We need a floor-standing six-axis robot arm for TIG welding with cold wire, for small fabricators who weld brackets and frames at two or three stations round the robot. About 300 a year. It has to reach 1,440 mm from its first axis to the wrist centre and carry 6 kg at the tool flange, centred up to 100 mm in front of the flange and 60 mm off its axis. Stations sit on both sides, so the base must turn at least 150° each way. The three big axes should do 150°/s or better and the wrist axes 300°/s. The tip should come back to within 0.1 mm.

The customer's tools fit an ISO 9409-1-40-4-M6 flange, and filler wire comes on S300 spools (300 x 103 mm, 50.5 mm bore, up to 15 kg of wire). The robot carries both spool and feeder. Our controller cabinet gives 220 V three-phase drives and 24 V, and the welding set gives 200 A and argon. Hoses that hang beside the wrist get torn off on fixtures, so keep the torch hose close in. It's about 30 mm thick. Torches do get bumped, and there's spatter and grinding dust everywhere.

Customers won't pour a foundation. It should stand on a plate no more than 900 mm square, which they can dog down at its edges, and weigh under 300 kg complete. We're a machine builder with a good machining shop and a jobbing sand foundry. We have no permanent moulds or press dies, and our deburring tumbler only takes small pieces.

---

**1. Loads that size the axes**

The worst pose is the arm stretched level. I estimate 25 kg for the lower arm, 27 kg for elbow and feeder, 10 kg for the forearm and 3 kg for the wrist.

- J2: 9.81 x (6 x 1.52 + 3 x 1.28 + 10 x 1.01 + 27 x 0.73 + 25 x 0.30) = about 490 N m.
- J3: 9.81 x (6 x 0.95 + 3 x 0.71 + 10 x 0.44 + 27 x 0.15) = about 160 N m.
- J5: the load sits 245 mm from the axis, so 6 x 9.81 x 0.245 = 14 N m, and about 16 with the wrist. J4 sees the same with the wrist bent sideways.
- J6: 6 x 9.81 x 0.06 = 3.5 N m.

**2. Link lengths**

J2 stands 155 mm ahead of J1 and 450 mm above the floor plate. The lower arm is 577 mm long. The forearm axis runs 200 mm above J3, and the wrist is 680 mm ahead. Reach is 155 + 577 + √(680² + 200²) = 1,441 mm; an arm 2 mm shorter would miss the 1,440. The raised forearm leaves J3's axis free for its own drive, and J4's axis free for a cable tube.

**3. One arm on the right, motors on the left**

A two-sided lower arm would need a second bearing at each joint, just where the J2 and J3 motors lie on their axes. I use a single arm and let the angular contact bearings inside the reducers take the overhang.

The arm is a closed ductile iron section with 7 mm walls, about 108 x 55 mm at its waist. With its rounded corners the section modulus is about 51,000 mm³, so J2's peak of 1,500 N m gives 1,500,000 / 51,000 = about 29 MPa there. Aluminium has under half the stiffness and would need a larger section. From the elbow outward, weight costs torque at J2 and J3, so those castings are aluminium.

**4. Drives**

Continuous torque is motor torque x ratio x efficiency (0.8 cycloidal, 0.7 strain wave), capped by the reducer. A gear pair takes about 2% more.

| Axis | Motor | Ratio | Rated, N m | Needed | Speed |
|---|---|---|---|---|---|
| J1 | 1.5 kW | 111.6 | 415 | acceleration | 175°/s |
| J2 | 2 kW | 121 | 600 | 490 | 175°/s |
| J3 | 750 W | 126 | 240 | 160 | 185°/s |
| J4 | 200 W | 90 | 40 | 16 | 330°/s |
| J5 | 100 W | 100 | 22 | 16 | 360°/s |
| J6 | 100 W | 50 | 11 | 3.5 | 600°/s |

J5's motor must run at 6,000 rpm for its speed, the highest of the six.

J1's motor stands 93 mm off the axis and drives through a 28:96 gear pair, which leaves the centre hollow. The pair has 0.06 mm of backlash: 0.06 / 72 / 32.54 x 1,441 = 0.04 mm at full reach.

**5. A J1 stop that gives way first**

Stretched out, the arm has about 66 kg m² about J1. At 3.05 rad/s that is 307 J. A polyurethane sleeve takes a slow overrun. In a runaway the soft S355 pin's 24 mm shank bends, at an estimated 14 kN. On a 130 mm radius that is 1.8 kN m, one and a half times J1's peak. The pin is then drawn out upward by the thread in its head.

**6. The hose goes through the wrist**

The wrist is a U between the forearm's tines. Its hose gap is 41 mm, less a 6 mm acetal liner, so a 30 mm hose has 35 mm. J5's motor can't sit there: it is 94 mm long, and with the hose it would overfill the 109 mm fork. It lies at the forearm's root instead, and a toothed belt with 334.5 mm centres drives the J5 reducer. J6's motor stands inside the wrist's thick left ear.

**7. Feeder on the elbow, spool on the turret**

A feeder on the floor would push thin wire through several metres of moving conduit. On the forearm it would roll with J4. On the elbow it does neither. The spool stays on the turret: at the elbow, a full one would take 15.75 x 9.81 x 0.73 = 113 N m, and J2 has only 110 left.

Acetal bushes insulate the feeder, and a phenolic bush insulates the torch. A collision sensor sits between flange and torch.

**8. Ten leads that twist with J1**

Power, signals, welding current and gas rise through J1's 38 mm tube between two clamps 301 mm apart. At ±165° (2.88 rad) the thickest lead, 9.5 mm, shears by 4.75 x 2.88 / 301 = 4.5%. That is about 550° per metre, while torsion-rated cable is commonly listed for 180 to 360°. One 200 A lead would be thicker and shear still more, so two of 16 mm² share the current.

J3 to J6 are fed by trunks in a conduit outside the arm. Five leads pass J4's 32 mm tube. At ±180° they twist by 180 / 0.36 = 500° per metre between gland and bung, so they need 0.5 m there, or J4 must keep to ±130°. J6's leads wind on a 29 mm drum at the J5 axis.

**9. Standing without a foundation**

The plate is 750 x 750 x 18 mm and weighs 0.75² x 0.018 x 7,850 = 79 kg. One of 800 x 800 x 20 mm would weigh 100, and bring the robot with a full spool to 311. The whole robot holds 280 x 9.81 x 0.375 = 1,030 N m against tipping, and the stretched arm asks about 600. J2's peak of 1,500 N m exceeds that, so the plate must be dogged down for work at speed. A sign on the plate says so, and asks for four dogs of 5 kN, one near each corner; the manual must repeat it.

The J1 stop sets that load: 1,800 N m, held 0.5 m from the axis with friction of 0.2, takes 1,800 / 0.5 / 0.2 = 18 kN in all. J2's peak and the push of the arm that it swings, 1,650 N at 0.47 m, lift one edge with no more than (1,500 + 1,650 x 0.47) / 0.75 = 3 kN.

**Making**

- Base, turret and lower arm: ductile iron. Elbow, forearm, covers and wrist: aluminium A356. All are sand cast, which suits 300 a year; weldments would need jigging and straightening one by one. They have 1.5° of draft and 3 mm of stock on most machined faces. The reducers' seats are bored to H7.
- Gears: turned, hobbed and hardened, with their bores or bearing seats ground.
- Flange, axle, tubes and rings: turned. Clamps, torch bar and hood: milled from bar.
- Feeder, rails and connector box: laser cut and bent, except the feeder's louvred side, which must be punched outside, as you have no press dies. Small pieces are tumbled; the deck, rail and feeder case have their edges broken by hand.
- Bought: servo motors with brakes and absolute encoders, reducers, bearings, seals, belt, connectors, collision sensor, torch, feed unit and spool hub.

**Assembly and service**

1. Bolt the J1 reducer under the turret and the base under that. Fit the cable tube and thread the leads while the base is open below. Close both clamps at J1's zero.
2. Set this on the floor plate. Fit the connector box, J1 motor, J2 reducer, seal ring and J2 motor.
3. Bolt on the lower arm, then the elbow, built aside with its J3 and J4 drives.
4. Build the wrist into the forearm and bolt the forearm to J4. Fit the J5 motor and tension the belt by its slotted plate.
5. Close the covers. Add the tool, feeder and spool.

Grease nipples and vents stay reachable from outside. Gauge slots and a pin hole set the zeros. For lifting, the feeder deck comes off and an M12 eye bolt goes into the pad under it.

**Check against the brief**

- Reach 1,440 mm: met, 155 + 577 + 709 = 1,441.
- 6 kg at the stated offset: met on continuous torque. J2 is at 82% and J5 at about 73%, with estimated link masses.
- J1 150° each way: missed so far. The stops allow 165°, but even 150° twists the leads by 150 / 0.301 = 498° per metre. The clamps must stand 165 / 360 = 0.46 m apart, on leads that are all listed for 360°. The leads' loop lies right under the lower one, so the upper one must rise by 157 mm. The ten leads need new ways down from there, and the controller must keep the feeder off the raised clamp when J3 folds back over the turret; whether the leads then bear the twist is to be tested.
- Speeds: met, 175°/s at the slowest big axis and 330°/s at the slowest wrist axis.
- Return within 0.1 mm: missed so far when the joints come back from the other side. J1's gears alone can take 0.04. J4's and J6's have 0.24 mm of backlash, which adds 0.24 / 54 / 50 x 441 = 0.04 and 0.24 / 16 / 50 x 105 = 0.03 at the torch tip. They must be cut as close as J1's. The reducers' own lost motion, commonly up to 1 arcminute, can take another 0.4 mm at full reach, so programs must also come to each point from the same side, and the return must then be tested.
- Flange and S300 spool: met, with four M6 on a 40 mm circle in the face of a 50 mm spigot, and a 50 mm hub for the 50.5 mm bore. A full spool bends the bracket's 40 x 8 mm leg by 15.75 x 9.81 x 0.064 = 10 N m across its thickness and 15.75 x 9.81 x 0.127 = 20 N m across its width, together 23 + 9 = 32 MPa of S235's 235.
- 220 V and 24 V, 200 A, argon: met by layout, with 40 A poles for J2's 33 A peak and 2 x 16 mm² for the 200 A; heating of the paired welding leads is to be tested.
- Hose close in: missed so far. The torch hose runs through the wrist, but loops free ahead of it to reach the torch, and the thinner wire conduit arches free past the wrist. Both can catch. The price is that the torch hose wraps round the fork before J6's limits, so programs with this torch must turn J6 less than ±360°. The hose's loop must be as short as J5 and J6 allow, and an open ring on the forearm must hold the conduit's arch down, in bends wide enough for the wire; this has to be tried, and may cost J4 and J6 more of their turn.
- Bumped torch: sensor fitted, trip to be tested.
- Spatter and dust: covers, gaskets and glands fitted; sealing to be tested. The feeder's louvres and the spool's open sides still let dust in, and need a filter and a closed cover.
- Plate under 900 mm: met, 750.
- Under 300 kg: to be weighed. The pieces add up to 274 with 5 kg of wire on the spool, and I estimate 6 for leads, hoses and grease, which makes 280. A full spool adds 10 and the castings could add 20, which together would miss it by 10. So the first castings must be weighed before their patterns are passed, and the base and turret thinned if the sum reaches 300.

Two more weak spots remain. The cable maker must confirm the twist through J1. With J2 far back and J3 near its upper end, the forearm can fold into the spool, so your controller must be set to forbid that space.

The model below still has its clamps 301 mm apart, the long hose loop and no ring for the conduit. It can't be released until the raised clamp, the shorter hose loop, the conduit's ring, the closer gears, the dust filter and cover, and the change for J4's leads are in.

design.py (build123d, millimetres) builds the pieces and their assembly, and ends with product, the parts list, where each made piece names the folder of its shop programs. Its other words: bodies: what moves as one, the first standing still; joins: how the copies of a body hold; joints: a tree, each at 0 in the pose drawn; couples: gears, screws, belts and cables; cables: drawn only; order: each copy with the way it comes from, and how far; show: about six seconds of the product at work; stands: false if it is held, hung or bolted down; mounted: what a wall, door or bench holds; yearly: how many are made in a year; spec: the ratings, loads, sizes and flows of such a product; drives: what moves each axis; tools: tool points with their payload; tolerances: datums, sizes and fits that matter, by piece. Part 1 of 6:

FILE: design.py
"""Six-axis TIG welding robot: 1,440 mm reach, 6 kg, with cold-wire feeder and spool. It faces -Y."""
import math
from bisect import bisect
from collections import namedtuple
from functools import cache
from itertools import accumulate

from build123d import *


# ---------------------------------------------------------------- axes and pose
PLATE_SIZE, PLATE_T, PLATE_EDGE = 750, 18, 0.5
J2_AHEAD, J2_HIGH = 155, 450
ARM_LENGTH, J4_ABOVE, FORE_LENGTH, FLANGE_BELOW = 577, 200, 680, 137
ARM_LEAN, FORE_PITCH, TOOL_TURN = 24.5, 13, -40

BASE = Pos(0, 0, PLATE_T)
SHOULDER = BASE * Pos(0, -J2_AHEAD, J2_HIGH)
ARM = SHOULDER * Rot(-ARM_LEAN, 0, 0)
ELBOW = Pos((ARM * Pos(0, 0, ARM_LENGTH)).position) * Rot(-FORE_PITCH, 0, 0)
FORE = ELBOW * Pos(0, 0, J4_ABOVE)
WRIST = Pos((FORE * Pos(0, -FORE_LENGTH, 0)).position)
TOOL = WRIST * Rot(0, 0, TOOL_TURN)

# ---------------------------------------------------------------- shop sizes
STOCK, DRAFT, LEAD_IN = 3, 1.5, 0.6  # machining stock on castings; their draft; chamfer at the mouth of a seat
PITCH = {3: 0.5, 4: 0.7, 5: 0.8, 6: 1, 8: 1.25, 10: 1.5, 12: 1.75, 16: 2, 32: 1.5, 36: 1.5}  # M32 and M36 are the fine threads of glands
CLEAR = {3: 3.4, 4: 4.5, 5: 5.5, 6: 6.6, 8: 9, 10: 11, 12: 13.5, 16: 18}
HEAD = {3: 5.5, 4: 7, 5: 8.5, 6: 10, 8: 13, 10: 16, 12: 18, 16: 24}  # ISO 4762
KEY = {3: 2.5, 4: 3, 5: 4, 6: 5, 8: 6, 10: 8, 12: 10, 16: 14}
PLAY, PILOT_PLAY, GRIP = 0.04, 0.03, 0.02  # off a spigot that slips into its seat; off the pilots of motors and reducers; off the tight seat of a bearing, and on a sliding one
ZERO_WIDE, ZERO_DEEP = 6, 2.5  # at a joint's zero a gauge blade enters a slot in each of its two links
CORD, GROOVE_DEEP, GROOVE_WIDE = 2, 1.6, 2.8  # O-rings: squeezed 20%, in a groove that they fill to 70%
RING_LEAD_IN, PLUG_M = (1, 30), 8  # width and angle of the chamfer that an O-ring is pushed through; the thread that closes a tooling hole


def polar(r, angle, at=(0, 0)):
    return at[0] + r * math.cos(math.radians(angle)), at[1] + r * math.sin(math.radians(angle))


def ring(d, count, start=0, at=(0, 0)):
    """A bolt circle."""
    return [polar(d / 2, start + 360 * k / count, at) for k in range(count)]


def grid(us, vs):
    return [(u, v) for u in us for v in vs]


def about(centre, points):
    return [(centre[0] + u, centre[1] + v) for u, v in points]


def rect(u0, u1, v0, v1, r=0):
    return [(u0, v0, r), (u1, v0, r), (u1, v1, r), (u0, v1, r)]


def square(side, r=0, at=(0, 0)):
    return rect(at[0] - side / 2, at[0] + side / 2, at[1] - side / 2, at[1] + side / 2, r)


def swung(corners, angle, at=(0, 0)):
    """Corners turned about the origin, then shifted."""
    return [(*polar(math.hypot(u, v), math.degrees(math.atan2(v, u)) + angle, at), *r) for u, v, *r in corners]


# ---------------------------------------------------------------- bought drives, to catalogue sizes
Servo = namedtuple("Servo", "flange pilot pilot_h circle screw plate stack brake length cap shaft shaft_l key")
S130 = Servo(130, 110, 5, 145, 8, 14, 80, 118, 165, 80, 22, 42, 6)
S80 = Servo(80, 70, 3, 90, 6, 8, 76, 116, 140, 74, 19, 35, 6)
S60 = Servo(60, 50, 3, 70, 4, 7, 44, 78, 102, 56, 14, 30, 5)
S40 = Servo(40, 30, 2.5, 46, 4, 7, 48, 76, 94, 38, 8, 25, 3)
KEY_PROUD, FLAT = {3: 1.2, 5: 2, 6: 2.5}, 0.5  # DIN 6885; the flat on the sensor's stud
S40_SHOULDER, S40_PLUGS = -3, (-6, 24, 68)  # where a hub stops on the shaft, and where the leads enter

# z = 0 is the face that the case is bolted on, and +z is toward the motor
Cycloidal = namedtuple("Cycloidal", "d flange circle bolts bolt spigot deep out proud out_circle out_bolts out_bolt")
RV1 = Cycloidal(222, 20, 204, 12, 8, 182, 25, 176, 43, 140, 8, 10)
RV2 = Cycloidal(183, 15, 168, 12, 8, 153, 35, 130, 32, 100, 10, 10)
RV3 = Cycloidal(133, 14, 123, 16, 5, 113, 32, 94, 29, 68, 8, 8)
Wave = namedtuple("Wave", "d flange circle bolts bolt spigot deep out proud out_circle out_bolts out_bolt")
SW4 = Wave(142, 14, 131, 8, 5, 115, 17, 112, 29, 92, 8, 6)
SW5 = Wave(80, 8, 71, 6, 4, 60, 7, 50, 12, 36, 6, 4)
SW6 = SW5._replace(out_circle=38, out_bolts=12)  # both are size 17
Input = namedtuple("Input", "journal housing shoulder shaft end key")  # the keyed input shaft of a strain wave unit, which runs in the unit's own bearings
IN4, IN5, IN6 = Input(54, 17, 19, 48, 44, 5), Input(15, 17, 17.5, 10, 30.5, 3), Input(20, 24, 27, 14, 44, 5)
Pin = namedtuple("Pin", "d length points")  # ISO 2338 m6 in H7, half its length in each piece
OUT_PIN = {RV1: Pin(10, 20, [(70, 0)]), RV2: Pin(8, 20, [(50, 0)]), RV3: Pin(8, 20, [(34, 0)]), SW4: Pin(6, 12, [(46, 0)]), SW5: Pin(4, 10, [(18, 0)]), SW6: Pin(3, 8, [(20, 0)])}
FOOT_PINS, RING_PIN = Pin(10, 24, [(158, 110), (-158, -110)]), Pin(6, 12, [(-74, 0)])
PLATE6_PIN = Pin(4, 10, [(42, 26)])
PIN_FLOAT = 1  # a dowel that only clocks a casting has this much room each way in its slot
PIN_POSITION = 0.025  # the zone of a round dowel hole beside a pilot
DIAMOND_PINS, DIAMOND_LAND, DIAMOND_ANGLE = ("J4 dowel", "Tool dowel"), 2, 60  # these stand beside a pilot in round holes, and bear only across the radius
PIN_ROOM = 0.2  # a diamond pin is shut in between the floors of its two holes, with this much room
PIN_SUNK = 1.5  # the dowels of J5 and J6 are pressed this much past half their length; that of J5 then passes the tine as the wrist goes in
FACE_RING, HOLLOW_RING = {RV1: 160, RV2: 118, RV3: 82, SW4: 60}, 72  # bores of the O-rings on the open output faces
GREASE_WAY = {RV1: (-54, 0), RV2: (-23, 0), RV3: (-21, 0)}  # through the output
RATIO = {"J1": 32.54, "J2": 121, "J3": 126, "J4": 50, "J5": 100, "J6": 50}
Gear = namedtuple("Gear", "module teeth width thin", defaults=(0.12,))  # thin: what comes off each tooth for backlash
J1_GEAR, J1_PINION = Gear(1.5, 96, 14, 0.03), Gear(1.5, 28, 16, 0.03)  # 0.06 in the mesh is 0.04 at full reach
J4_GEAR, J4_PINION = Gear(1.5, 72, 12), Gear(1.5, 40, 14)
J6_GEAR = Gear(1, 32, 8)  # both wheels of the pair


def centres(a, b):
    return a.module * (a.teeth + b.teeth) / 2


def tip_r(gear):
    return gear.module * (gear.teeth / 2 + 1)


def case_holes(unit, at=(0, 0)):
    return ring(unit.circle, unit.bolts, 180 / unit.bolts, at)


def out_holes(unit, at=(0, 0)):
    return ring(unit.out_circle, unit.out_bolts, 180 / unit.out_bolts, at)


def motor_holes(motor, at=(0, 0), turn=0):
    return ring(motor.circle, 4, 45 + turn, at)


# ---------------------------------------------------------------- base and J1 (from the top of the floor plate)
ANCHORS = grid((-150, 150), (-150, 150))
DRUM_R, DRUM_H, DRUM_WALL, FOOT_T, FOOT_OUT = 160, 172, 8, 26, 180
J1_SEAT = 205  # the reducer's case lies against the turret here
J1_FLOOR = J1_SEAT - RV1.proud
DECK_UNDER, STOP_R, STOP_WAY, STOP_TOP = 144, 130, 175, 181  # the pin stands that way on the turret, and the lug opposite it on the base
# The J1 stop pin's sleeve takes a slow overrun. In a runaway of 300 J its soft shank bends 18 degrees, at 14 kN or 1,850 N m about J1;
# the pin is then drawn out upward by the thread in its head, and renewed
STOP_HEAD, STOP_SLEEVE, STOP_SHANK, STOP_TIP, STOP_LENGTH = (48, 32), (30, 16), 24, 20, 108
STOP_AT, STOP_BOSS, STOP_SCREW_Z = polar(STOP_R, STOP_WAY), 66, 260
DRAIN_AT, DRAIN_FACE = (0, 92), -161  # the outlet of J1's used grease
ZERO_PAD_HALF, ZERO_PAD_OUT, ZERO_PAD_LOW = 15, 168, 154
DATUM_PADS, DATUM_OUT, DATUM_HOLES, EARTH_AT, EARTH_FACE, EARTH_TOP = (-48, 48), 175, (15, 35), (14, 14), 172, 26
NECK_HALF, NECK_REAR, NECK_TOP = 104, 186, 164
BOX_HALF, BOX_LOW, BOX_STEP, BOX_TOP, BOX_UPPER, BOX_REAR, BOX_T = 110, 8, 148, 195, 255, 290, 2
BOX_PILLARS, UPPER_PILLARS, BOX_FOAM = grid((-90, 90), (30, 125)), grid((-90, 90), (178,)), 5
BOX_WINDOW = rect(-60, 60, 40, 118, 14)
Housing = namedtuple("Housing", "at hole screws")  # the two differ in size, so that the plugs can't be swapped
POWER, SIGNAL = Housing((16, 76), (35, 86), grid((-16, 16), (-51.5, 51.5))), Housing((-34, 76), (35, 65), grid((-16, 16), (-41.5, 41.5)))  # 16B and 10B
WELD_SOCKET, WELD_FLAT, GAS_COUPLING, BOND_AT = (66, 96), 11, (66, 54), (-90, 78)
BATTERY_AT, HOLDER_SCREWS = (-50, 236), grid((-24, 24), (0,))
BOARD_SIZE, BOARD_AT, BOARD_HOLES = (80, 36), (0, 158), grid((-35, 35), (-13, 13))
BOARD_T, BOARD_PLUGS = 1.6, [(-22, 7), (22, 0)]  # battery and encoders
TUBE1_D, TUBE1_BORE, TUBE1_FLANGE, TUBE1_SCREWS = 44, 38, 76, ring(61, 4, 45)
TUBE1_SEAT, TUBE1_COLLAR, TUBE1_GROOVE = 48, 32, 24  # the collar seals in the reducer's hollow
GEAR1_SCREWS, GEAR1_LOW, GEAR1_BORE = ring(70, 6), 234, 56

# ---------------------------------------------------------------- turret and J2 (in the base's frame)
RIM_R, RIM_LOW, RIM_TOP, DECK_R, DECK, CEILING = 182, 177, 208, 156, 270, 253
J1_MOTOR_WAY, J1_PAD, J1_SEAL, SEAL1_D = 127.5, 275, 260, 55
J1_FILL, J1_VENT, J2_PORT_X, TURRET_CLIP = (62, 30), (44, 58), -23, (-108, -52)
J1_MOTOR = polar(centres(J1_GEAR, J1_PINION), J1_MOTOR_WAY)
PINION_WELL, WELL_WALL = 48, 8  # the well of the J1 pinion, and the iron behind it, which holds the grease
WELL_BACK = centres(J1_GEAR, J1_PINION) + PINION_WELL / 2 + WELL_WALL
WELL_BOSS = [(105, -46), (WELL_BACK, -10, 20), (WELL_BACK, 10, 20), (105, 46)]
J2_AT = (-J2_AHEAD, J2_HIGH)
BOSS_R, BOSS_OUT, BOSS_IN, J2_SEAT, PAD_SIDE, CREST = 102, -99, -36, -80, 138, 558
J2_FLOOR = J2_SEAT + RV2.deep + 1  # of the reducer's seat, with 8 of wall behind it
COLUMN_FAR, COLUMN_NEAR, COLUMN_REAR = -68, 100, -32
COLUMN = [(206, -144, 36, -92), (290, -188, 27, -115), (350, -230, 0, -130), (400, -249, -16, -133), (446, -254, -21, -134)]  # z, front y, the slant's two ends
SCOOP = [(-275, 426, 0), (-246, 426, 0), (-214, 362, 16), (-112, 362, 30), (-48, 402, 10), (-10, 402, 0), (-10, 600, 0), (-275, 600, 0)]
WALL_IN, WALL_FACE, WALL_REAR, WALL_TOP = 92, 110, 132, 330
POST_BOLTS = [(26, 288), (48, 310)]
GUARD_Y, GUARD_X, GUARD_TOP, GUARD_T, GUARD_SCREWS = 108, (8, 84), 404, 4, [(20, 126), (58, 126)]
BUMPER_WAY, BUMPER_R, BUMPER_X = 247, 146, -85  # the face of the J2 stop, about the shoulder
REAR_TILT, REAR_STOP = 7, (-87, 121, -27)  # the face of the rear J2 stop, and its bumper's place on it
SEAL2_D, SEAL2_AT, CREST_PLUG = 52, -14, (-J2_AHEAD, 538)

# ---------------------------------------------------------------- harness through J1 (in the base's frame)
# Two clamps on the axis hold the leads, one low in the base and one high on the turret. Between them the leads stand clear of tube and bush, and take J1's twist
Lane = namedtuple("Lane", "at d")  # a lead's hole in the gland or bung that grips it
HARNESS_LANES = {"J1 power": Lane((-6.5, -10.5), 8), "J1 encoder": Lane((-12.5, -6), 5), "J2 power": Lane((2.5, -10.5), 8), "J2 encoder": Lane((5.5, -3.5), 5),
                 "elbow trunk": Lane((11.5, 2), 9.5), "wrist trunk": Lane((-11.5, 2), 9.5), "signal trunk": Lane((-5.5, 10.5), 9),
                 "welding 1": Lane((5, 10.5), 9.5), "welding 2": Lane((-1, 1.5), 9.5), "gas": Lane((11, -7), 6)}
HARNESS_BORE, INSERT_D, HARNESS_T, HARNESS_WALL, HARNESS_TURN = 40, 41, 12, 6, J1_MOTOR_WAY - 90  # bridge and cap close face to face on the rubber insert
BRIDGE_EARS, CAP_EARS, HARNESS_SCREWS = (57, 18), (41, 10), grid((-34, 34), (HARNESS_T / 2,))  # half length and width
CAP_LIP, CAP_PLAY = 8, 0.3  # the cap drops between two lips of the bridge
BRIDGE_HOLES = grid((-48, 48), (BRIDGE_EARS[1] / 2,))
HARNESS_PILLARS, BASE_PILLAR, TURRET_PILLAR, PILLAR_STUD, PILLAR_THREAD = swung(BRIDGE_HOLES, HARNESS_TURN), 80, 100, 8, 9
PILLAR_SEAT, PILLAR_SUNK = DECK - 2, 1.5  # the turret's spot faces; the recesses that locate a bridge on its pillars
TWIST_LOW, TWIST_TOP = DECK_UNDER - BASE_PILLAR + PILLAR_SUNK, PILLAR_SEAT + TURRET_PILLAR - PILLAR_SUNK
HARNESS_BEND, HARNESS_LOOP, ARCH_BEND = 36, 95, 3.1  # the bundle's bends in the base; how far from the axis its loop lies; a lead's bends on the turret, in diameters

# ---------------------------------------------------------------- lower arm (from J2, z along it)
ARM_PARTING, ARM_WALL = -118, 7
ARM_ROWS = [(-102, 102, -168, -107), (18, 100, -168, -107), (70, 88, -168, -106), (140, 71, -166, -104), (240, 57, -162, -102),
            (380, 54, -155, -100), (470, 59, -146, -91), (547, 66, -137, -80), (642, 65, -133, -79)]  # z, half width, outer and inner x
J2_HUB, J2_HUB_BACK, J2_WINDOW = -105, -130, 134
J3_SEAT, HUB_RELIEF = -54, 48
J3_HUB, J3_HUB_BACK, J3_WINDOW = -77, -101, 104
ARM_CLIPS, CLIP_FACE = [(32, 215), (32, 450)], -165
ARM_PAD_Z, ARM_PAD_Y = 158, -75
J2_ZERO_WAY = 25
J3_UP, J3_DOWN, OVERRUN, LUG_WAY, LUG_HALF, LUG_R = 170, 83, 2, 310, 14, 105  # J3's range, and the elbow's lug that meets a horn of the arm past each end
HORNS, HORN_FACE, HORN_IN, HORN_TOP = [(LUG_WAY + J3_DOWN + OVERRUN, 1), (LUG_WAY - J3_UP - OVERRUN, -1)], 20.6, 87, -54
J2_BUMPER, J3_BUMPER, HORN_BUMPER = (24, 9), (20, 8), (-64.5, 96)

# ---------------------------------------------------------------- elbow, J3 and J4 (from J3)
J4_AT = (0, J4_ABOVE)
ELBOW_R, ELBOW_OUT, ELBOW_NEAR, NECK_FAR, MOTOR_WELL = 82, -71, 42, -50, 63
NECK = [(-68, -46, 30), (-168, 94, 20), (-168, 190, 12), (-64, 190, 12), (-64, 84, 20), (10, 30, 12)]
BIB, BIB_PROUD = [(0, 65, 8), (52, 98), (52, 136), (-52, 136), (-52, 98)], 4  # the V-shaped step on the neck, under the barrel
BARREL_R, BARREL_FRONT, BARREL_REAR, J4_SEAT, TOP_PAD = 95, -191, -48, -152, 98
POD_WAY, POD_SIDE, POD_FRONT, POD_REAR, POD_BORE = -37, 84, -139, -9, 66
POD = polar(centres(J4_GEAR, J4_PINION), POD_WAY, J4_AT)
POD_SCREWS, CARRIER_SIDE, CARRIER_T = grid((-36, 36), (-36, 36)), 88, 14
J4_MESH = -116  # the middle of the J4 gears
CARRIER_GROOVE, J4_SET_SCREW = -20, -25  # the key's way to the pinion's set screw lies inside the O-ring, and a gasket seals the motor's pilot
J3_FILL, J3_VENT, J4_FILL, J4_VENT = (51, 0), (0, -51), (-42, POD[1]), (-28, J4_ABOVE + 28)
RING_SCREWS, RING_PLATE_D, RING_PLATE_T = ring(148, 8, 22.5), 166, 15
TUBE4_D, TUBE4_BORE, TUBE4_COLLAR = 36, 32, 48  # the collar is shut in behind the forearm's pilot, and retaining compound seals the press fit
TUBE4_LANES = {name: Lane(at, d) for (name, d), at in zip((("J6 power", 5), ("J5 power", 5), ("J5 encoder", 5), ("sensor", 4), ("J6 encoder", 5)), ring(18, 5, 54))}
RISER_SCREWS = grid((-28, 28), (-160, -110))
# The robot is lifted as it stands, brakes on and feeder deck off, by an eye bolt DIN 580 M12 (340 kg) in the feeder pad, over its centre of mass
EYE_AT, EYE_M, EYE_DEEP, EYE_ROOM = (0, -143), 12, 23, 38
HOOD_X, HOOD_Z, HOOD_FACE, HOOD_DEEP, HOOD_PLATE_T = (-158, -104), (128, 186), -172, 60, 2
HOOD_AT = (sum(HOOD_X) / 2, sum(HOOD_Z) / 2)
J4_MARK, LEAD_CLIP = (0, -182, 103), (ELBOW_NEAR + 2, -41, 69)
HOOD_SCREWS = [(-21, 23), (21, -23)]
CONDUIT_SOCKET = (2, 18)  # floor and mouth, from the hood
ARM_POWER, ARM_SIGNAL = (29, 14, 6), (24, 10, -10)  # the connectors under the hood: width, height, place
LEAD_GLAND, LEAD_GLAND_M, LEAD_GLAND_FACE, LEAD_GLAND_WALL, LEAD_GLAND_ENDS = (HOOD_AT[0] + 2, HOOD_AT[1]), 36, -117, 17, (-10, 22)  # it closes the room behind them
GLAND_LANES = {name: Lane(at, d) for (name, d), at in zip((("J4 power", 5), ("J6 power", 5), ("J5 power", 5), ("feeder", 7), ("J5 encoder", 5), ("J4 encoder", 5), ("J3 encoder", 5), ("J3 power", 6),
                                                           ("sensor", 4), ("J6 encoder", 5)), ring(20, 8) + ring(6, 2))}

# ---------------------------------------------------------------- forearm and J5 (on J4, above J3)
FORE_FACE, RING_R, RING_SEAT = -193, 93, -203
J5_AT = (-FORE_LENGTH, 0)
FORK = [(-268, 84, 28), (-500, 75, 600), (-640, 57, 200), (-728, 56, 44), (-728, -60, 44), (-660, -55, 50), (-580, -18, 150), (-440, -16, 150), (-350, -46, 120), (-268, -50, 28)]
FORK_HALF, FORK_WALL, COVER_KNEE, COVER_OUT, COVER_NOSE, COVER_WALL = 76, 7, 84, 96, -716, 4.5
GAP_FAR, GAP_NEAR, CROTCH, FLOOR_FAR, FLOOR_NEAR = -47, 62, -388, -55, 68
NOSE_EAR = 11  # round the two cover screws at the nose
COVER_SCREWS, COVER_SEAT = [(-708, 40), (-707, -44), (-503, 67), (-449, -9), (-318, -40), (-310, 75)], 85
COVER_GASKET_T = 0.5
COVER_THREAD = 9  # the cover screws' holes stay blind in the thin left tine
CROTCH_WALL, CROTCH_HOLE, CROTCH_AT = 8, 36, ((GAP_FAR + GAP_NEAR) / 2, 0)  # the way of the sensor's lead
DRIVER_WAY, DRIVER_WAY_PLUGS = 10, (("-Y", CROTCH - 1), ("+Y", -270))
DRILL_FLAT, DRILL_FLAT_Y = 13, -283  # the driver ways are drilled from cast flats, in the crotch and inside the rear wall
BELT_PITCH, BELT_LENGTH, BELT_WIDE, BELT_X, PULLEY_TEETH = 3, 765, 9, -80, 32  # HTD 3M
BELT_SPAN, BELT_RISE = (BELT_LENGTH - BELT_PITCH * PULLEY_TEETH) / 2, 8.5
PULLEY_R = BELT_PITCH * PULLEY_TEETH / math.tau - 0.38
J5_MOTOR = polar(BELT_SPAN, BELT_RISE, J5_AT)
SLIDE_SLOTS, SLIDE_T, SLIDE_TRAVEL = grid((-36, 36), (-14, 10)), 3, 7
STUB_D, STUB_SEAT, STUB_BEARING, STUB_FLOAT = 50, 65, (65, 72), 0.8  # bearing 6810, whose outer ring floats in its seat
STUB_SPIGOT, STUB_BORE, STUB_LENGTH, STUB_GRIP, STUB_SCREWS = 26, 22, 16, 9, ring(38, 6)[1:]
# The J6 leads run from a clamp in the left tine, in a slack wave, onto a drum on the stub, and through a gap in the drum to a bung in its bore.
# They lie 255 degrees round the drum: J5 winds on 8 mm toward one end of its range, and pays off 69 toward the other
COIL_D, COIL_END, COIL_GAP, COIL_GAP_WAY, COIL_X = 29, 30, 8, 30, (80.5, 86)
LEAD_CLAMP, CLAMP_EYE, STUB_BUNG, STUB_LANES = (-410, 6), 11, (10, 6), [Lane((-5, v), 5) for v in (3, -3)]
J5_ZERO = (0, -45)  # with the flange square to the forearm a 4 mm pin passes the left tine into the wrist

# ---------------------------------------------------------------- wrist and J6 (from the wrist centre)
EAR_FAR, EAR_NEAR, EAR_R, EAR_TOP, SADDLE = (-45, -35), (6, 60), 44, 42, -52
WAIST_R, CASE_R, CASE_TOP, CASE_LOW, GEARBOX_HALF, PLATE6_T = 39, 46, -88, -108, 31, 8
J6_MOTOR, J6_PAD, J6_CEILING, J6_MESH = (centres(J6_GEAR, J6_GEAR), 0), -56, -62, -72
RIB_WAYS, RIB_R, J6_SEAT_DEEP = (60, 135, 225, 300), 6, 13  # a rib for each screw round the case; the reducer's flange is piloted in the wrist
PLATE6_SCREWS = [polar(CASE_R, way) for way in RIB_WAYS] + [(53, -25.5), (53, 25.5)]
TOWER_Y, CAP_T, CAP_SCREWS = (-29, 40), 1.5, grid((9.7, 54.3), (-25.3, 36.3))
TOWER_WALL, GASKET6_T = 7, 0.5
WELL6 = rect(9.5, EAR_NEAR[1] - TOWER_WALL, TOWER_Y[0] + 4, TOWER_Y[1] - 4, 10.5)  # the motor, and behind it a bay for its plugs
LINER_T, LINER_SCREWS = 6, [(-30, 12), (-32, -10), (-20, -33), (0, 32), (20, -33), (30, 12)]
PLUG_Z, PLUG_SEAT_D, PLUG_SUNK = -77, 16, 1  # the grease plug's head lies in a spot face, so that it passes the left tine
FLANGE_D, FLANGE_T, FLANGE_SCREWS = 72, 20, [out_holes(SW6)[k] for k in (2, 3, 5, 6, 8, 9)]
FLANGE_FLOOR = FLANGE_BELOW + CASE_LOW - SW6.proud  # where the reducer's output lies in the flange
FLANGE_HOLES, FLANGE_BORE, SPIGOT_D, SPIGOT_H, TOOL_PIN = ring(40, 4, 45), 25, 50, 6, Pin(6, 12, [(20, 0)])  # ISO 9409-1-40-4-M6

# ---------------------------------------------------------------- torch (in the tool's frame, the bar along -y)
ADAPTER_D, ADAPTER_T, ADAPTER_RIM, SENSOR_SCREWS, SENSOR_PIN = 78, 13, 18.5, ring(58, 4, -20), Pin(4, 8, [polar(29, 10)])
SENSOR_TOP = -FLANGE_BELOW - ADAPTER_T
BAR_TOP, BAR_T, BAR_WIDE, BAR_BOSS, STUD_D = -248, 21, 30, 56, 14
BUSH_D, BUSH_SLIT = 32, 3  # the screw closes this insulating bush on the torch
TORCH_OFF, TORCH_D, TORCH_TOP, TORCH_LOW, CUP_TOP, CUP_LOW, ARC = 105, 26, -56, -370, -393, -433, -441
GUIDE_OFF, GUIDE_D, GUIDE_WALL, GUIDE_TOP, GUIDE_RUN, GUIDE_R, GUIDE_BEND, GUIDE_TIP = 44, 9, 2.5, -240, 137, 68, 52, 8
CLAMP_TOP, CLAMP_T, CLAMP_GAP, CLAMP_SCREWS = -317, 20, 1, (-18.5, -31)

# ---------------------------------------------------------------- feeder (in the forearm's frame, carried by the elbow)
RISER_T, RISER_HALF, RISER_Y, RISER_LEG = 3, 58, (-178, -36), 20
RAIL_T, RAIL_HALF, RAIL_Y, RAIL_H, RAIL_PITCH = 2, 60, (-243, 57), 24, 20
RAIL_LOW = TOP_PAD + RISER_T
RAIL_BOLTS = (-193, -153, -73, 27)
TAIL_HALF, TAIL_Y, TAIL_H, TAIL_BOLTS, REST_Y, REST_BOLTS = 54, (-30, 150), 20, grid((-30, 30), (-10, 40)), (106, 218), grid((-30, 30), (130,))
SPACER_D, SPACER_H, SPACER_NECK, SPACER_WASHER, SPACERS = 28, 12, 10, 2, grid((-40, 40), (-214, -6))
FEEDER_X, FEEDER_Y, FEEDER_H, FEEDER_T, FEEDER_FAR = (-2, 68), (-243, 22), 192, 1.5, -64
SIDE_T = 2  # the louvred side is stiff enough for the tumbler, which breaks the louvres' lips
FEEDER_FLOOR = RAIL_LOW + RAIL_H + SPACER_H
FEEDER_LOW = FEEDER_FLOOR + 2
FEEDER_CORNERS, FEEDER_STAYS = grid((FEEDER_Y[0] + 12, FEEDER_Y[1] - 12), (FEEDER_LOW + 14, FEEDER_LOW + FEEDER_H - 14)), grid((-215, -27), (206,))
FEEDER_PILLARS = FEEDER_CORNERS + FEEDER_STAYS
LOUVRES, LOUVRE = grid((-166, -52), (252, 272, 292)), (80, 9, 4)  # middles; length, width, height
BUTTONS, FEEDER_INLET = [(12, 165), (48, 165), (48, 195)], (46, 186)
WIRE_X, WIRE_Z, FEED_Y, FEED_SCREWS = -30, 205, -110, grid((-155, -65), (172, 248))
SHROUD_Y, SHROUD_TOP = (-192, 18), 288
SADDLES = grid((12, 56), (FEEDER_LOW + 9,))

# ---------------------------------------------------------------- spool (ISO 544 S300), in the base's frame
SPOOL_AT, SPOOL_X, SPOOL_D, SPOOL_W, SPOOL_BORE = (164, 520), 118, 300, 103, 50.5
POST_SIDE, POST_WALL, POST_Y, POST_LOW, POST_TOP = 50, 3, 37, 273, 392
# With J2 at its rear stop the J3 motor, which reaches x = 140, sweeps past the spool 525 and more from the shoulder.
# So the bracket's web stays within 500 of the shoulder, and the tongue that holds the wire conduit begins at x = 148
BRACKET_T, BRACKET_BEND, BRACKET_TILT, BRACKET_Y, TONGUE_FROM = 8, 12, -10, (22, 90), 130
OUTLET_TURN, OUTLET_R, OUTLET_HALF, OUTLET = -46, 250, 32, (180, 28)
SHIELD_R, SHIELD_T, SHIELD_X, SHIELD_WRAP, SHIELD_FLAT, SHIELD_LIP = 178, 3, (122, 228), 226, 44, 22
SHIELD_SCREWS = grid((146, 196), (33,))
SPINDLE_D, HUB_PEG = 20, [(17, 0)]  # the peg takes the torque of the hub's brake
SPOOL = BASE * Pos(0, *SPOOL_AT) * Rot(BRACKET_TILT, 0, 0)


# ================================================================ sketches and features
WAY = {"X": Vector(1, 0, 0), "Y": Vector(0, 1, 0), "Z": Vector(0, 0, 1)}
CUT = Mode.SUBTRACT


def spot(axis, level, u, v):
    """A point at that level along an axis; u and v are the other two coordinates, in the order x, y, z."""
    return Vector({"X": (level, u, v), "Y": (u, level, v), "Z": (u, v, level)}[axis[-1]])


def outward(side):
    return WAY[side[1]] * (1 if side[0] == "+" else -1)


def seat(side, level, at=(0, 0), turn=0):
    """The place of a part whose z points to that side."""
    return Plane(spot(side, level, *at), spot(side, 0, *polar(1, turn)), outward(side)).location


def rim(corners, place):
    """A closed wire through corners (u, v, radius)."""
    points, bends, edges = [Vector(*c[:2]) for c in corners], [], []
    for k, corner in enumerate(corners):
        p, r = points[k], corner[2] if len(corner) > 2 else 0
        a, b = (points[k - 1] - p).normalized(), (points[(k + 1) % len(points)] - p).normalized()
        half = math.radians(a.get_angle(b)) / 2
        bends.append([p + a * (r / math.tan(half)), p + (a + b).normalized() * (r / math.sin(half) - r), p + b * (r / math.tan(half))] if r else [p])
    for bend, after in zip(bends, bends[1:] + bends[:1]):
        if len(bend) > 1:
            edges.append(Edge.make_three_point_arc(*(place(p.X, p.Y) for p in bend)))
        if (after[0] - bend[-1]).length > 1e-6:
            edges.append(Edge.make_line(place(bend[-1].X, bend[-1].Y), place(after[0].X, after[0].Y)))
    return Wire(edges)


def sketch(axis, level, corners):
    return Face(rim(corners, lambda u, v: spot(axis, level, u, v)))


def inset(corners, by):
    """The same outline, that much smaller all round."""
    points = [Vector(*c[:2]) for c in corners]
    hand = math.copysign(1, sum(a.cross(b).Z for a, b in zip(points, points[1:] + points[:1])))
    out = []
    for k, corner in enumerate(corners):
        a, b = (points[k] - points[k - 1]).normalized(), (points[(k + 1) % len(points)] - points[k]).normalized()
        p = points[k] + Vector(-a.Y - b.Y, a.X + b.X) * (hand * by / (1 + a.dot(b)))
        r = corner[2] if len(corner) > 2 else 0
        out.append((p.X, p.Y, max(r - by * hand * math.copysign(1, a.cross(b).Z), 0.5) if r else 0))
    return out


def prism(axis, corners, start, end, mode=Mode.ADD):
    """Extrudes an outline from one level to another."""
    return extrude(sketch(axis, start, corners), end - start, dir=WAY[axis], mode=mode)


def lathe(axis, profile, at=(0, 0), mode=Mode.ADD):
    """Revolves a profile of (radius, level, corner radius)."""
    return revolve(Face(rim(profile, lambda r, level: spot(axis, level, at[0] - r, at[1]))), Axis(spot(axis, 0, *at), WAY[axis]), mode=mode)


def rods(axis, d, start, end, points=((0, 0),), mode=Mode.ADD):
    """Round bosses, or with CUT round holes, from one level to another."""
    return extrude([Face(Wire.make_circle(d / 2, Plane(spot(axis, start, *p), z_dir=WAY[axis]))) for p in points], end - start, dir=WAY[axis], mode=mode)


def drafted(axis, corners, parting, ends, edge=0, mode=Mode.ADD):
    """A cast block: its outline at the parting, drawn in by the draft toward its one or two ends, whose edges are rounded."""
    levels = sorted({parting, *ends})
    solid = Solid.make_loft([sketch(axis, z, inset(corners, abs(z - parting) * math.tan(math.radians(DRAFT)))).outer_wire() for z in levels], ruled=True)
    if edge:
        solid = solid.fillet(edge, [e for z in ends for e in solid.edges().filter_by_position(Axis((0, 0, 0), WAY[axis]), z - 0.01, z + 0.01)])
    add(solid, mode=mode)


def stepped(*steps):
    """A profile from (diameter, from, to) along the outside and back along the inside."""
    points = [(d / 2, z) for d, a, b in steps for z in (a, b)]
    return [p for k, p in enumerate(points) if p != points[k - 1]]


def broken(profile, by=0.5):
    """A turned profile with its square outside corners chamfered."""
    points, out = [Vector(*p) for p in profile], []
    hand = sum(a.cross(b).Z for a, b in zip(points, points[1:] + points[:1]))
    for k, p in enumerate(points):
        a, b = p - points[k - 1], points[(k + 1) % len(points)] - p
        sharp = p.X > 0 and abs(a.dot(b)) < 1e-9 and a.cross(b).Z * hand > 0 and min(a.length, b.length) > 2.5 * by
        out += [(q.X, q.Y) for q in ((p - a.normalized() * by, p + b.normalized() * by) if sharp else (p,))]
    return out


def groove(d, start):
    """The section of an O-ring's groove in a spigot."""
    return rect(d / 2 - GROOVE_DEEP, d / 2 + 1, start, start + GROOVE_WIDE)


def strip(points, t, r=None):
    """The section of a bent sheet about its middle line, with an inside radius of r, or of one thickness."""
    line, sides, r = [Vector(*p) for p in points], [], r or t
    for hand in (1, -1):
        side = []
        for k, p in enumerate(line):
            a = (p - line[k - 1] if k else line[1] - p).normalized()
            b = (line[k + 1] - p).normalized() if k + 1 < len(line) else a
            q = p + Vector(-a.Y - b.Y, a.X + b.X) * (hand * t / 2 / (1 + a.dot(b)))
            side.append((q.X, q.Y, 0 if a == b else r if a.cross(b).Z * hand > 0 else r + t))
        sides += side[::hand]
    return sides


def channel(half, web, tips, t):
    """A U section, by its outside sizes: the web's outer face at one level, the tips of its legs at another."""
    middle = web + math.copysign(t / 2, tips - web)
    return strip([(t / 2 - half, tips), (t / 2 - half, middle), (half - t / 2, middle), (half - t / 2, tips)], t)


def teeth(gear, start):
    """Cuts involute teeth, 20 degrees, in a blank; a tooth is centred on +X."""
    pitch_r, pressure = gear.module * gear.teeth / 2, math.radians(20)
    base_r, root_r = pitch_r * math.cos(pressure), pitch_r - 1.25 * gear.module
    involute = lambda a: math.tan(a) - a
    half = lambda r: math.degrees((math.pi * gear.module / 2 - gear.thin) / 2 / pitch_r + involute(pressure) - involute(math.acos(min(base_r / r, 1))))
    foot_r = max(base_r, root_r)
    radii, edges = [foot_r + (tip_r(gear) - foot_r) * (k / 5) ** 1.5 for k in range(6)], []
    for k in range(gear.teeth):
        a, step = 360 * k / gear.teeth, 360 / gear.teeth
        up, down = ([(*polar(r, a + s * half(r)), start) for r in radii] for s in (-1, 1))
        edges += [Edge.make_spline(up), Edge.make_line(up[-1], down[-1]), Edge.make_spline(down[::-1])]
        gap = list(dict.fromkeys((*polar(r, a + turn), start) for r, turn in zip((foot_r, root_r, root_r, foot_r), 2 * [half(foot_r)] + 2 * [step - half(foot_r)])))
        edges += [Edge.make_line(p, q) for p, q in zip(gap, gap[1:])]
    extrude(Face(Wire.make_circle(tip_r(gear) + 1, Plane.XY.offset(start)), [Wire(edges)]), gear.width, dir=(0, 0, 1), mode=CUT)


def keyway(drive):
    """Width, and reach from the axis, of the keyway in a hub on that motor's or reducer's shaft (DIN 6885)."""
    return drive.key, drive.shaft / 2 + KEY_PROUD[drive.key] + 0.3


def cut_keyway(drive, start, end):
    width, reach = keyway(drive)
    prism("Z", rect(0, reach, -width / 2, width / 2), start, end, CUT)


def add_key(drive, start, end):
    prism("X", rect(-drive.key / 2, drive.key / 2, start, end, drive.key / 2 - 0.1), drive.shaft / 2 - drive.key / 2, drive.shaft / 2 + KEY_PROUD[drive.key])


# A machined feature is cut from one side. It begins at "level", goes "depth" into the piece, and clears "over" above the level.
Feature = namedtuple("Feature", "kind name side level depth shape d over cored point lead", defaults=(0, 0, 0, 0, (LEAD_IN, 45)))


def faced(name, side, level, corners, over=STOCK):
    return Feature("face", name, side, level, 0, corners, 0, over)


def padded(name, side, level, corners):
    """A face beside a wall, whose cutter stays inside the outline."""
    return Feature("pad", name, side, level, 0, corners, 0, STOCK + 1)


def pocket(name, side, level, depth, corners, over=0):
    return Feature("pocket", name, side, level, depth, corners, 0, over)


def contour(name, side, level, depth, corners):
    return Feature("contour", name, side, level, depth, corners)


def recess(name, side, level, depth, d, points=((0, 0),), over=0, cored=0):
    return Feature("recess", name, side, level, depth, points, d, over, cored)


def back_faced(name, side, level, depth, d, outside):
    """The far side of a flange, cut from outside with a disc cutter down to diameter d."""
    return Feature("back face", name, side, level, depth, [(0, 0)], d, 0, outside)


def bored(name, side, level, depth, d, at=(0, 0), cored=0, lead=(LEAD_IN, 45)):
    """An H7 seat with its lead-in."""
    return Feature("seat", name, side, level, depth, [at], d, 0, cored, lead=lead)


def drilled(name, side, level, depth, d, points, over=0):
    return Feature("drill", name, side, level, depth, points, d, over)


def tapped(name, side, level, depth, m, points, through=False, over=0):
    return Feature("tap through" if through else "tap", name, side, level, depth, points, m, over)


def plugged(tooling):
    """Tooling holes, opened out and tapped for their plugs once the piece is milled."""
    return [tapped("plug threads", f.side, f.level, f.depth, PLUG_M, f.shape, through=True) for f in tooling]


def reamed(name, side, level, depth, d, points, pointed=False):
    return Feature("ream", name, side, level, depth, points, d, point=0.3 * d * pointed)


def doweled(side, level, pin, depth=0, pointed=False):
    """The hole of a dowel; without a depth, the one that it is pressed home in."""
    return reamed("dowel holes", side, level, depth or pin.length / 2, pin.d, pin.points, pointed)


def grooved(side, level, bore, at=(0, 0)):
    """The groove of an O-ring in a face."""
    return Feature("groove", "groove for the O-ring", side, level, GROOVE_DEEP, [at], bore + CORD)


def slotted(name, side, level, depth, width, ends, over=0):
    return Feature("slot", name, side, level, depth, ends, width, over)


def dowel_slot(side, level, pin, at=(0, 0)):
    """The slot for a pin, or for the second of a pair. It points at the axis, so that only its flanks locate."""
    u, v = pin.points[-1]
    ends = [polar(math.hypot(u, v) + by, math.degrees(math.atan2(v, u)), at) for by in (-PIN_FLOAT, PIN_FLOAT)]
    return Feature("fitted slot", "dowel slot", side, level, pin.length / 2 + 1, ends, pin.d + GRIP)


def zero_slot(side, level, radii, way, at=(0, 0)):
    return slotted("zero slot", side, level, ZERO_DEEP, ZERO_WIDE, [polar(r, way, at) for r in radii], 1)

def cutters(f):
    """The room that a feature takes."""
    axis, out, aside = f.side[1], 1 if f.side[0] == "+" else -1, Mode.PRIVATE
    top, floor = f.level + out * f.over, f.level - out * f.depth
    if f.kind in ("face", "pad", "pocket"):
        return [prism(axis, f.shape, floor, top + out * 0.5 * (f.kind == "face"), aside)]
    if f.kind == "contour":
        return [extrude(Face(sketch(axis, floor, square(2000)).outer_wire(), [sketch(axis, floor, f.shape).outer_wire()]), top - floor, dir=WAY[axis], mode=aside)]
    if f.kind == "back face":
        return [lathe(axis, stepped((f.cored + 10, floor, top), (f.d, top, floor)), f.shape[0], aside)]
    if f.kind == "seat":
        wide, angle = f.lead
        return [lathe(axis, [(0, top), (f.d / 2 + wide, top), (f.d / 2, top - out * wide / math.tan(math.radians(angle))), (f.d / 2, floor), (0, floor)], f.shape[0], aside)]
    if f.kind == "groove":
        return [lathe(axis, stepped((f.d + GROOVE_WIDE, floor, top), (f.d - GROOVE_WIDE, top, floor)), f.shape[0], aside)]
    if f.kind.endswith("slot"):
        (u0, v0), (u1, v1) = f.shape
        outline = rect(-f.d / 2, math.dist(*f.shape) + f.d / 2, -f.d / 2, f.d / 2, f.d / 2)
        return [prism(axis, swung(outline, math.degrees(math.atan2(v1 - v0, u1 - u0)), (u0, v0)), floor, top, aside)]
    if f.kind == "ream":
        pilot, end = f.d / 2 - 0.1, floor - out * 0.5
        return [lathe(axis, [(0, top), (f.d / 2, top), (f.d / 2, floor), (pilot, floor), (pilot, end), (0, end - out * f.point)], at, aside) for at in f.shape]
    drill = [rods(axis, f.d - PITCH[f.d], floor - out * 2 * PITCH[f.d], floor, f.shape, aside)] if f.kind == "tap" else []
    return [rods(axis, f.d, floor, top, f.shape, aside), *drill]


def machine(features):
    """Cuts machined features from the piece that is being built: the faces first, then the rest."""
    for batch in [*([f] for f in features if f.kind == "face"), [f for f in features if f.kind != "face"]]:
        add([solid for f in batch for cut in cutters(f) for solid in cut.solids()], mode=CUT)


def section(x, half, z0, z1, n, mid, slope):
    """A full oval across X, whose two halves lean in from the parting at mid."""
    edges = []
    for high in (z1 - mid, z0 - mid):
        lean = min(slope * abs(high), 0.6 * half)
        turns = [k * math.pi / 400 for k in range(401)]
        rise = [abs(math.sin(t)) ** (2 / n) if 0 < k < 400 else 0 for k, t in enumerate(turns)]
        fine = [Vector(x, (half - lean * r) * math.copysign(abs(math.cos(t)) ** (2 / n), math.cos(t)), mid + high * r) for t, r in zip(turns, rise)]
        run = [0, *accumulate((b - a).length for a, b in zip(fine, fine[1:]))]
        spots = [(bisect(run, s := run[-1] * k / 12) - 1, s) for k in range(1, 12)]
        points = [fine[0], *(fine[i] + (fine[i + 1] - fine[i]) * ((s - run[i]) / (run[i + 1] - run[i])) for i, s in spots), fine[-1]]
        ways = [Vector(0, -lean, way * high).normalized() * (run[-1] / 12) for way in (1, -1)]
        edges.append(Edge.make_spline(points, ways, parameters=list(range(13)), scale=False))
    return Wire(edges)


def limb(rows, mid, wall=0, n=6, count=40):
    """A smooth cast limb along Z through rows (z, half width, outer x, inner x), with a round hub at each end; with a wall, the room in it."""
    rows = [(z + wall * ((k == 0) - (k == len(rows) - 1)), half - wall, a + wall, b - wall) for k, (z, half, a, b) in enumerate(rows)]
    shares = (0.12, 0.2, 0.3, 0.4, 0.5, 0.6, 0.7, 0.8, 0.87, 0.93, 0.97, 0.99, 1)
    hub = lambda way, z, half, a, b: [(z + way * half * (1 - math.sqrt(1 - f * f)), half * f, *(mid + (x - mid) * (1 - 1.3 * (1 - f) ** 4) for x in (a, b))) for f in shares]
    rows = hub(1, *rows[0]) + rows[1:-1] + hub(-1, *rows[-1])[::-1]
    steps = [math.hypot(b[0] - a[0], max(abs(v - u) for u, v in zip(a[1:], b[1:]))) for a, b in zip(rows, rows[1:])]
    rates = [[(v - u) / h for u, v in zip(a, b)] for a, b, h in zip(rows, rows[1:], steps)]
    slopes = [rates[0], *([2 * p * q / (p + q) if p * q > 0 else 0 for p, q in zip(a, b)] for a, b in zip(rates, rates[1:])), rates[-1]]
    even = []
    for i in range(count):
        s, k = i * sum(steps) / (count - 1), 0
        while k < len(steps) - 1 and s > steps[k]:
            s, k = s - steps[k], k + 1
        t, h = s / steps[k], steps[k]
        even.append([(1 + 2 * t) * (1 - t) ** 2 * a + t * (1 - t) ** 2 * h * p + t * t * (3 - 2 * t) * b + t * t * (t - 1) * h * q for a, b, p, q in zip(rows[k], rows[k + 1], slopes[k], slopes[k + 1])])
    near = [(even[max(k - 1, 0)], even[min(k + 1, count - 1)]) for k in range(count)]
    steep = [min(math.hypot(1, (b[1] - a[1]) / (b[0] - a[0])), 4) for a, b in near]
    upright = Plane((0, 0, 0), (0, 0, 1), (1, 0, 0))
    return Solid.make_loft([upright * section(*row, n, mid, math.tan(math.radians(DRAFT)) * s) for row, s in zip(even, steep)])


# ================================================================ castings: the outer body, the room that the cores leave, the machined features
@cache
def base_body():
    low = -STOCK
    with BuildPart() as p:
        lathe("Z", [(0, low), (DRUM_R + 10, low), (DRUM_R + 9.4, 20, 4), (DRUM_R + 2.4, 22, 3), (DRUM_R - 1.5, DRUM_H, 3), (DRUM_R - 11, DRUM_H, 3), (DRUM_R - 12, J1_FLOOR - 3, 4), (98, J1_FLOOR - 3, 3),
                    (97, J1_FLOOR + 4 + STOCK), (0, J1_FLOOR + 4 + STOCK)])
        for sx, sy in grid((-1, 1), (-1, 1)):
            foot = [(80, 134, 0), (118, FOOT_OUT + 4, 6), (156, FOOT_OUT + 4, 12), (FOOT_OUT, 156, 12), (FOOT_OUT - 8, 70, 6), (135, 60, 0)]
            drafted("Z", [(sx * x, sy * y, r) for x, y, r in foot], low, [FOOT_T + 2], 2)
            gussets = [((177, 154), (147, 50), [(0, 0), (0, 27), (42, 48, 40), (66, 90, 60), (78, 150, 4), (112, 154), (112, 0)]),
                       ((123, 181), (76, 128), [(0, 0), (0, 27), (20, 45, 40), (56, 100), (72, 106), (72, 0)])]
            for toe, heel, profile in gussets:
                along = Vector(sx * (heel[0] - toe[0]), sy * (heel[1] - toe[1])).normalized()
                with BuildPart(mode=Mode.PRIVATE) as rib:
                    prism("X", [(u + 2 - v * 0.03 * (u > 70) + v * 0.03 * (u == 0), v or 1, *r) for u, v, *r in profile], -9, 9)
                    prism("Y", [(-7.5, 0), (7.5, 0), (4, 160), (-4, 160)], -5, 130, Mode.INTERSECT)
                add(Plane((sx * toe[0], sy * toe[1], 0), along.cross(WAY["Z"]), (0, 0, 1)) * rib.part)
        for sx, y in grid((-1, 1), DATUM_PADS):
            drafted("Z", rect(sx * 140, sx * DATUM_OUT, y - 11, y + 11, 3), low, [44], 2)
        drafted("Z", rect(140, EARTH_FACE + STOCK, EARTH_AT[0] - 11, EARTH_AT[0] + 11, 3), low, [EARTH_TOP], 2)
        for x in (-56, 56):
            drafted("Z", rect(x - 16, x + 16, -170, -140, 3), low, [9], 2)
        drafted("Z", rect(-NECK_HALF - 2, NECK_HALF + 2, 90, NECK_REAR + 5.5, 7), low, [NECK_TOP], 2)
        prism("Z", rect(-NECK_HALF - 4, NECK_HALF + 4, NECK_REAR, NECK_REAR + 8), low, NECK_TOP, CUT)
        drafted("Z", swung(rect(STOP_R - 14, STOP_R + 24, -14, 14, 4), STOP_WAY - 180), J1_FLOOR - 6, [STOP_TOP], 2)  # J1 stop
        prism("Y", rect(-ZERO_PAD_HALF, ZERO_PAD_HALF, ZERO_PAD_LOW, DRUM_H, 4), -ZERO_PAD_OUT, 5 - DRUM_R)  # pad of the zero slot
    return p.part


@cache
def base_room():
    inner = DRUM_R - DRUM_WALL
    with BuildPart() as p:
        lathe("Z", [(0, -30), (inner + 2, -30), (inner - 2, J1_FLOOR - 13, 10), (98, J1_FLOOR - 13, 6), (90, DECK_UNDER - STOCK, 3), (0, DECK_UNDER - STOCK)])
        rods("Z", TUBE1_SEAT - 2 * STOCK, 100, 200)
        prism("Y", BOX_WINDOW, 100, NECK_REAR + 30)
        prism("Z", rect(-78, 78, 100, NECK_REAR - 10, 10), -30, NECK_TOP - 16)
        for sx in (-1, 1):
            prism("Z", rect(sx * 60, sx * 95, 100, NECK_REAR - 22, 8), -30, NECK_TOP - 15)
    return p.part


BASE_FEATURES = [
    faced("underside", "-Z", 0, rect(-190, 190, -195, 200)),
    recess("screw face", "-Z", DECK_UNDER, 0, 166, over=STOCK + 1, cored=TUBE1_SEAT - 2 * STOCK),
    bored("cable tube seat", "-Z", DECK_UNDER, J1_FLOOR - DECK_UNDER + 1, TUBE1_SEAT, cored=TUBE1_SEAT - 2 * STOCK, lead=RING_LEAD_IN),
    tapped("cable tube screws", "-Z", DECK_UNDER, 12, 5, TUBE1_SCREWS),
    tapped("harness pillars", "-Z", DECK_UNDER, PILLAR_THREAD, 6, HARNESS_PILLARS),
    drilled("anchor holes", "-Z", 0, FOOT_T + 3, CLEAR[16], ANCHORS),
    doweled("-Z", 0, FOOT_PINS._replace(points=FOOT_PINS.points[:1]), 13),
    dowel_slot("-Z", 0, FOOT_PINS),
    pocket("seat of the earth screw", "-Z", 0, EARTH_TOP + 1, rect(EARTH_FACE, EARTH_FACE + 14, EARTH_AT[0] - 18, EARTH_AT[0] + 18, 6.5)),
    recess("reducer pad", "+Z", J1_FLOOR + 4, 0, 202, over=STOCK + 1, cored=TUBE1_SEAT - 2 * STOCK),
    bored("reducer seat", "+Z", J1_FLOOR + 4, 4, RV1.out, cored=TUBE1_SEAT - 2 * STOCK),
    drilled("reducer screws", "+Z", J1_FLOOR, J1_FLOOR - DECK_UNDER, CLEAR[RV1.out_bolt], out_holes(RV1)),
    dowel_slot("+Z", J1_FLOOR, OUT_PIN[RV1]),
    grooved("+Z", J1_FLOOR, FACE_RING[RV1]),
    grooved("+Z", J1_FLOOR, HOLLOW_RING),
    tapped("grease drain", "+Z", J1_FLOOR, J1_FLOOR - DECK_UNDER, 10, [GREASE_WAY[RV1]], through=True),
    zero_slot("+Z", DRUM_H, (DRUM_R - 1, ZERO_PAD_OUT + 2), 270),
    recess("anchor spot faces", "+Z", FOOT_T, 0, 33, ANCHORS, over=14)]
BASE_TOOLING = [drilled("tooling holes", "+Z", J1_FLOOR - 3, 10, CLEAR[6], [polar(122, a) for a in (-30, 15, 38, 142, 175, 210, 245, 295)])]
BASE_HOLES = [tapped("box pillars and earth", "+Y", NECK_REAR, 13, 5, [*BOX_PILLARS, BOND_AT]), tapped("drain outlet", "-X", DRAIN_FACE, 11, 10, [DRAIN_AT], through=True),
              *(tapped("datum holes", side, x, 9, 5, grid(DATUM_PADS, DATUM_HOLES)) for side, x in (("+X", DATUM_OUT), ("-X", -DATUM_OUT))),
              tapped("earth screw", "+X", EARTH_FACE, 10, 6, [EARTH_AT]), *plugged(BASE_TOOLING)]
BUMPER_HOLE = (6, 12)  # thread, depth


@cache
def turret_body():
    low = RIM_LOW - STOCK
    with BuildPart() as p:
        lathe("Z", [(0, low), (RIM_R, low), (RIM_R - 1, RIM_TOP, 6), (DECK_R + 10, RIM_TOP + 6, 8), (DECK_R, DECK, 12), (0, DECK)])
        loft([sketch("Z", z, [(COLUMN_FAR, front, 12), (x, front, 14), (COLUMN_NEAR, y, 24), (COLUMN_NEAR, COLUMN_REAR, 12), (COLUMN_FAR, COLUMN_REAR - 24, 12)]) for z, front, x, y in COLUMN])
        fillet(p.edges(Select.NEW), 10)
        prism("X", SCOOP, BOSS_IN - 1, COLUMN_NEAR + 10, CUT)
        lathe("X", [(0, BOSS_OUT - STOCK), (BOSS_R, BOSS_OUT - STOCK), (BOSS_R, BOSS_IN, 8), (0, BOSS_IN)], J2_AT)
        prism("X", square(PAD_SIDE, 16, J2_AT), BOSS_IN - 5, STOCK)
        fillet(p.edges(Select.NEW), 8)
        prism("X", [(-J2_AHEAD - 42, 530), (-J2_AHEAD + 42, 530), (-J2_AHEAD + 24, CREST + STOCK), (-J2_AHEAD - 24, CREST + STOCK)], BOSS_OUT + 2, BOSS_IN + 3)  # crest for the zero mark
        prism("X", [polar(100, BUMPER_WAY, J2_AT), (*polar(178, BUMPER_WAY, J2_AT), 6), (-160, 262, 10), (-130, 262), (-130, 362)], BOSS_OUT, COLUMN_FAR + 8)  # J2 stop
        prism("X", swung([(85, REAR_STOP[2]), (134, REAR_STOP[2], 2), (130, REAR_STOP[2] - 18, 8), (58, -78)], REAR_TILT, J2_AT), BOSS_OUT, COLUMN_FAR - 2)  # rear J2 stop
        prism("X", [(-150, RIM_TOP - 4), (-176, RIM_TOP - 4), (-212, 296, 10), (-205, 316), (-150, 316)], -36, -16)  # front rib
        fillet(p.edges(Select.NEW), 8)
        drafted("Z", rect(WALL_IN - 3, WALL_FACE + 5, COLUMN_REAR - 12, WALL_REAR + 3, 6), RIM_TOP - 8, [WALL_TOP], 2)
        fillet(p.edges(Select.NEW), 5)
        drafted("Z", swung(square(S130.flange + 4, 26), J1_MOTOR_WAY, J1_MOTOR), RIM_TOP - 6, [J1_PAD + STOCK])  # J1 motor pad
        lathe("Z", [(0, DECK - 2), (38, DECK - 2), (37, J1_PAD), (0, J1_PAD)])
        lathe("Z", [(0, RIM_TOP - 4), (STOP_BOSS / 2 + 2, RIM_TOP - 4), (STOP_BOSS / 2, J1_PAD, 2), (0, J1_PAD)], STOP_AT)  # boss of the J1 stop pin
    return p.part
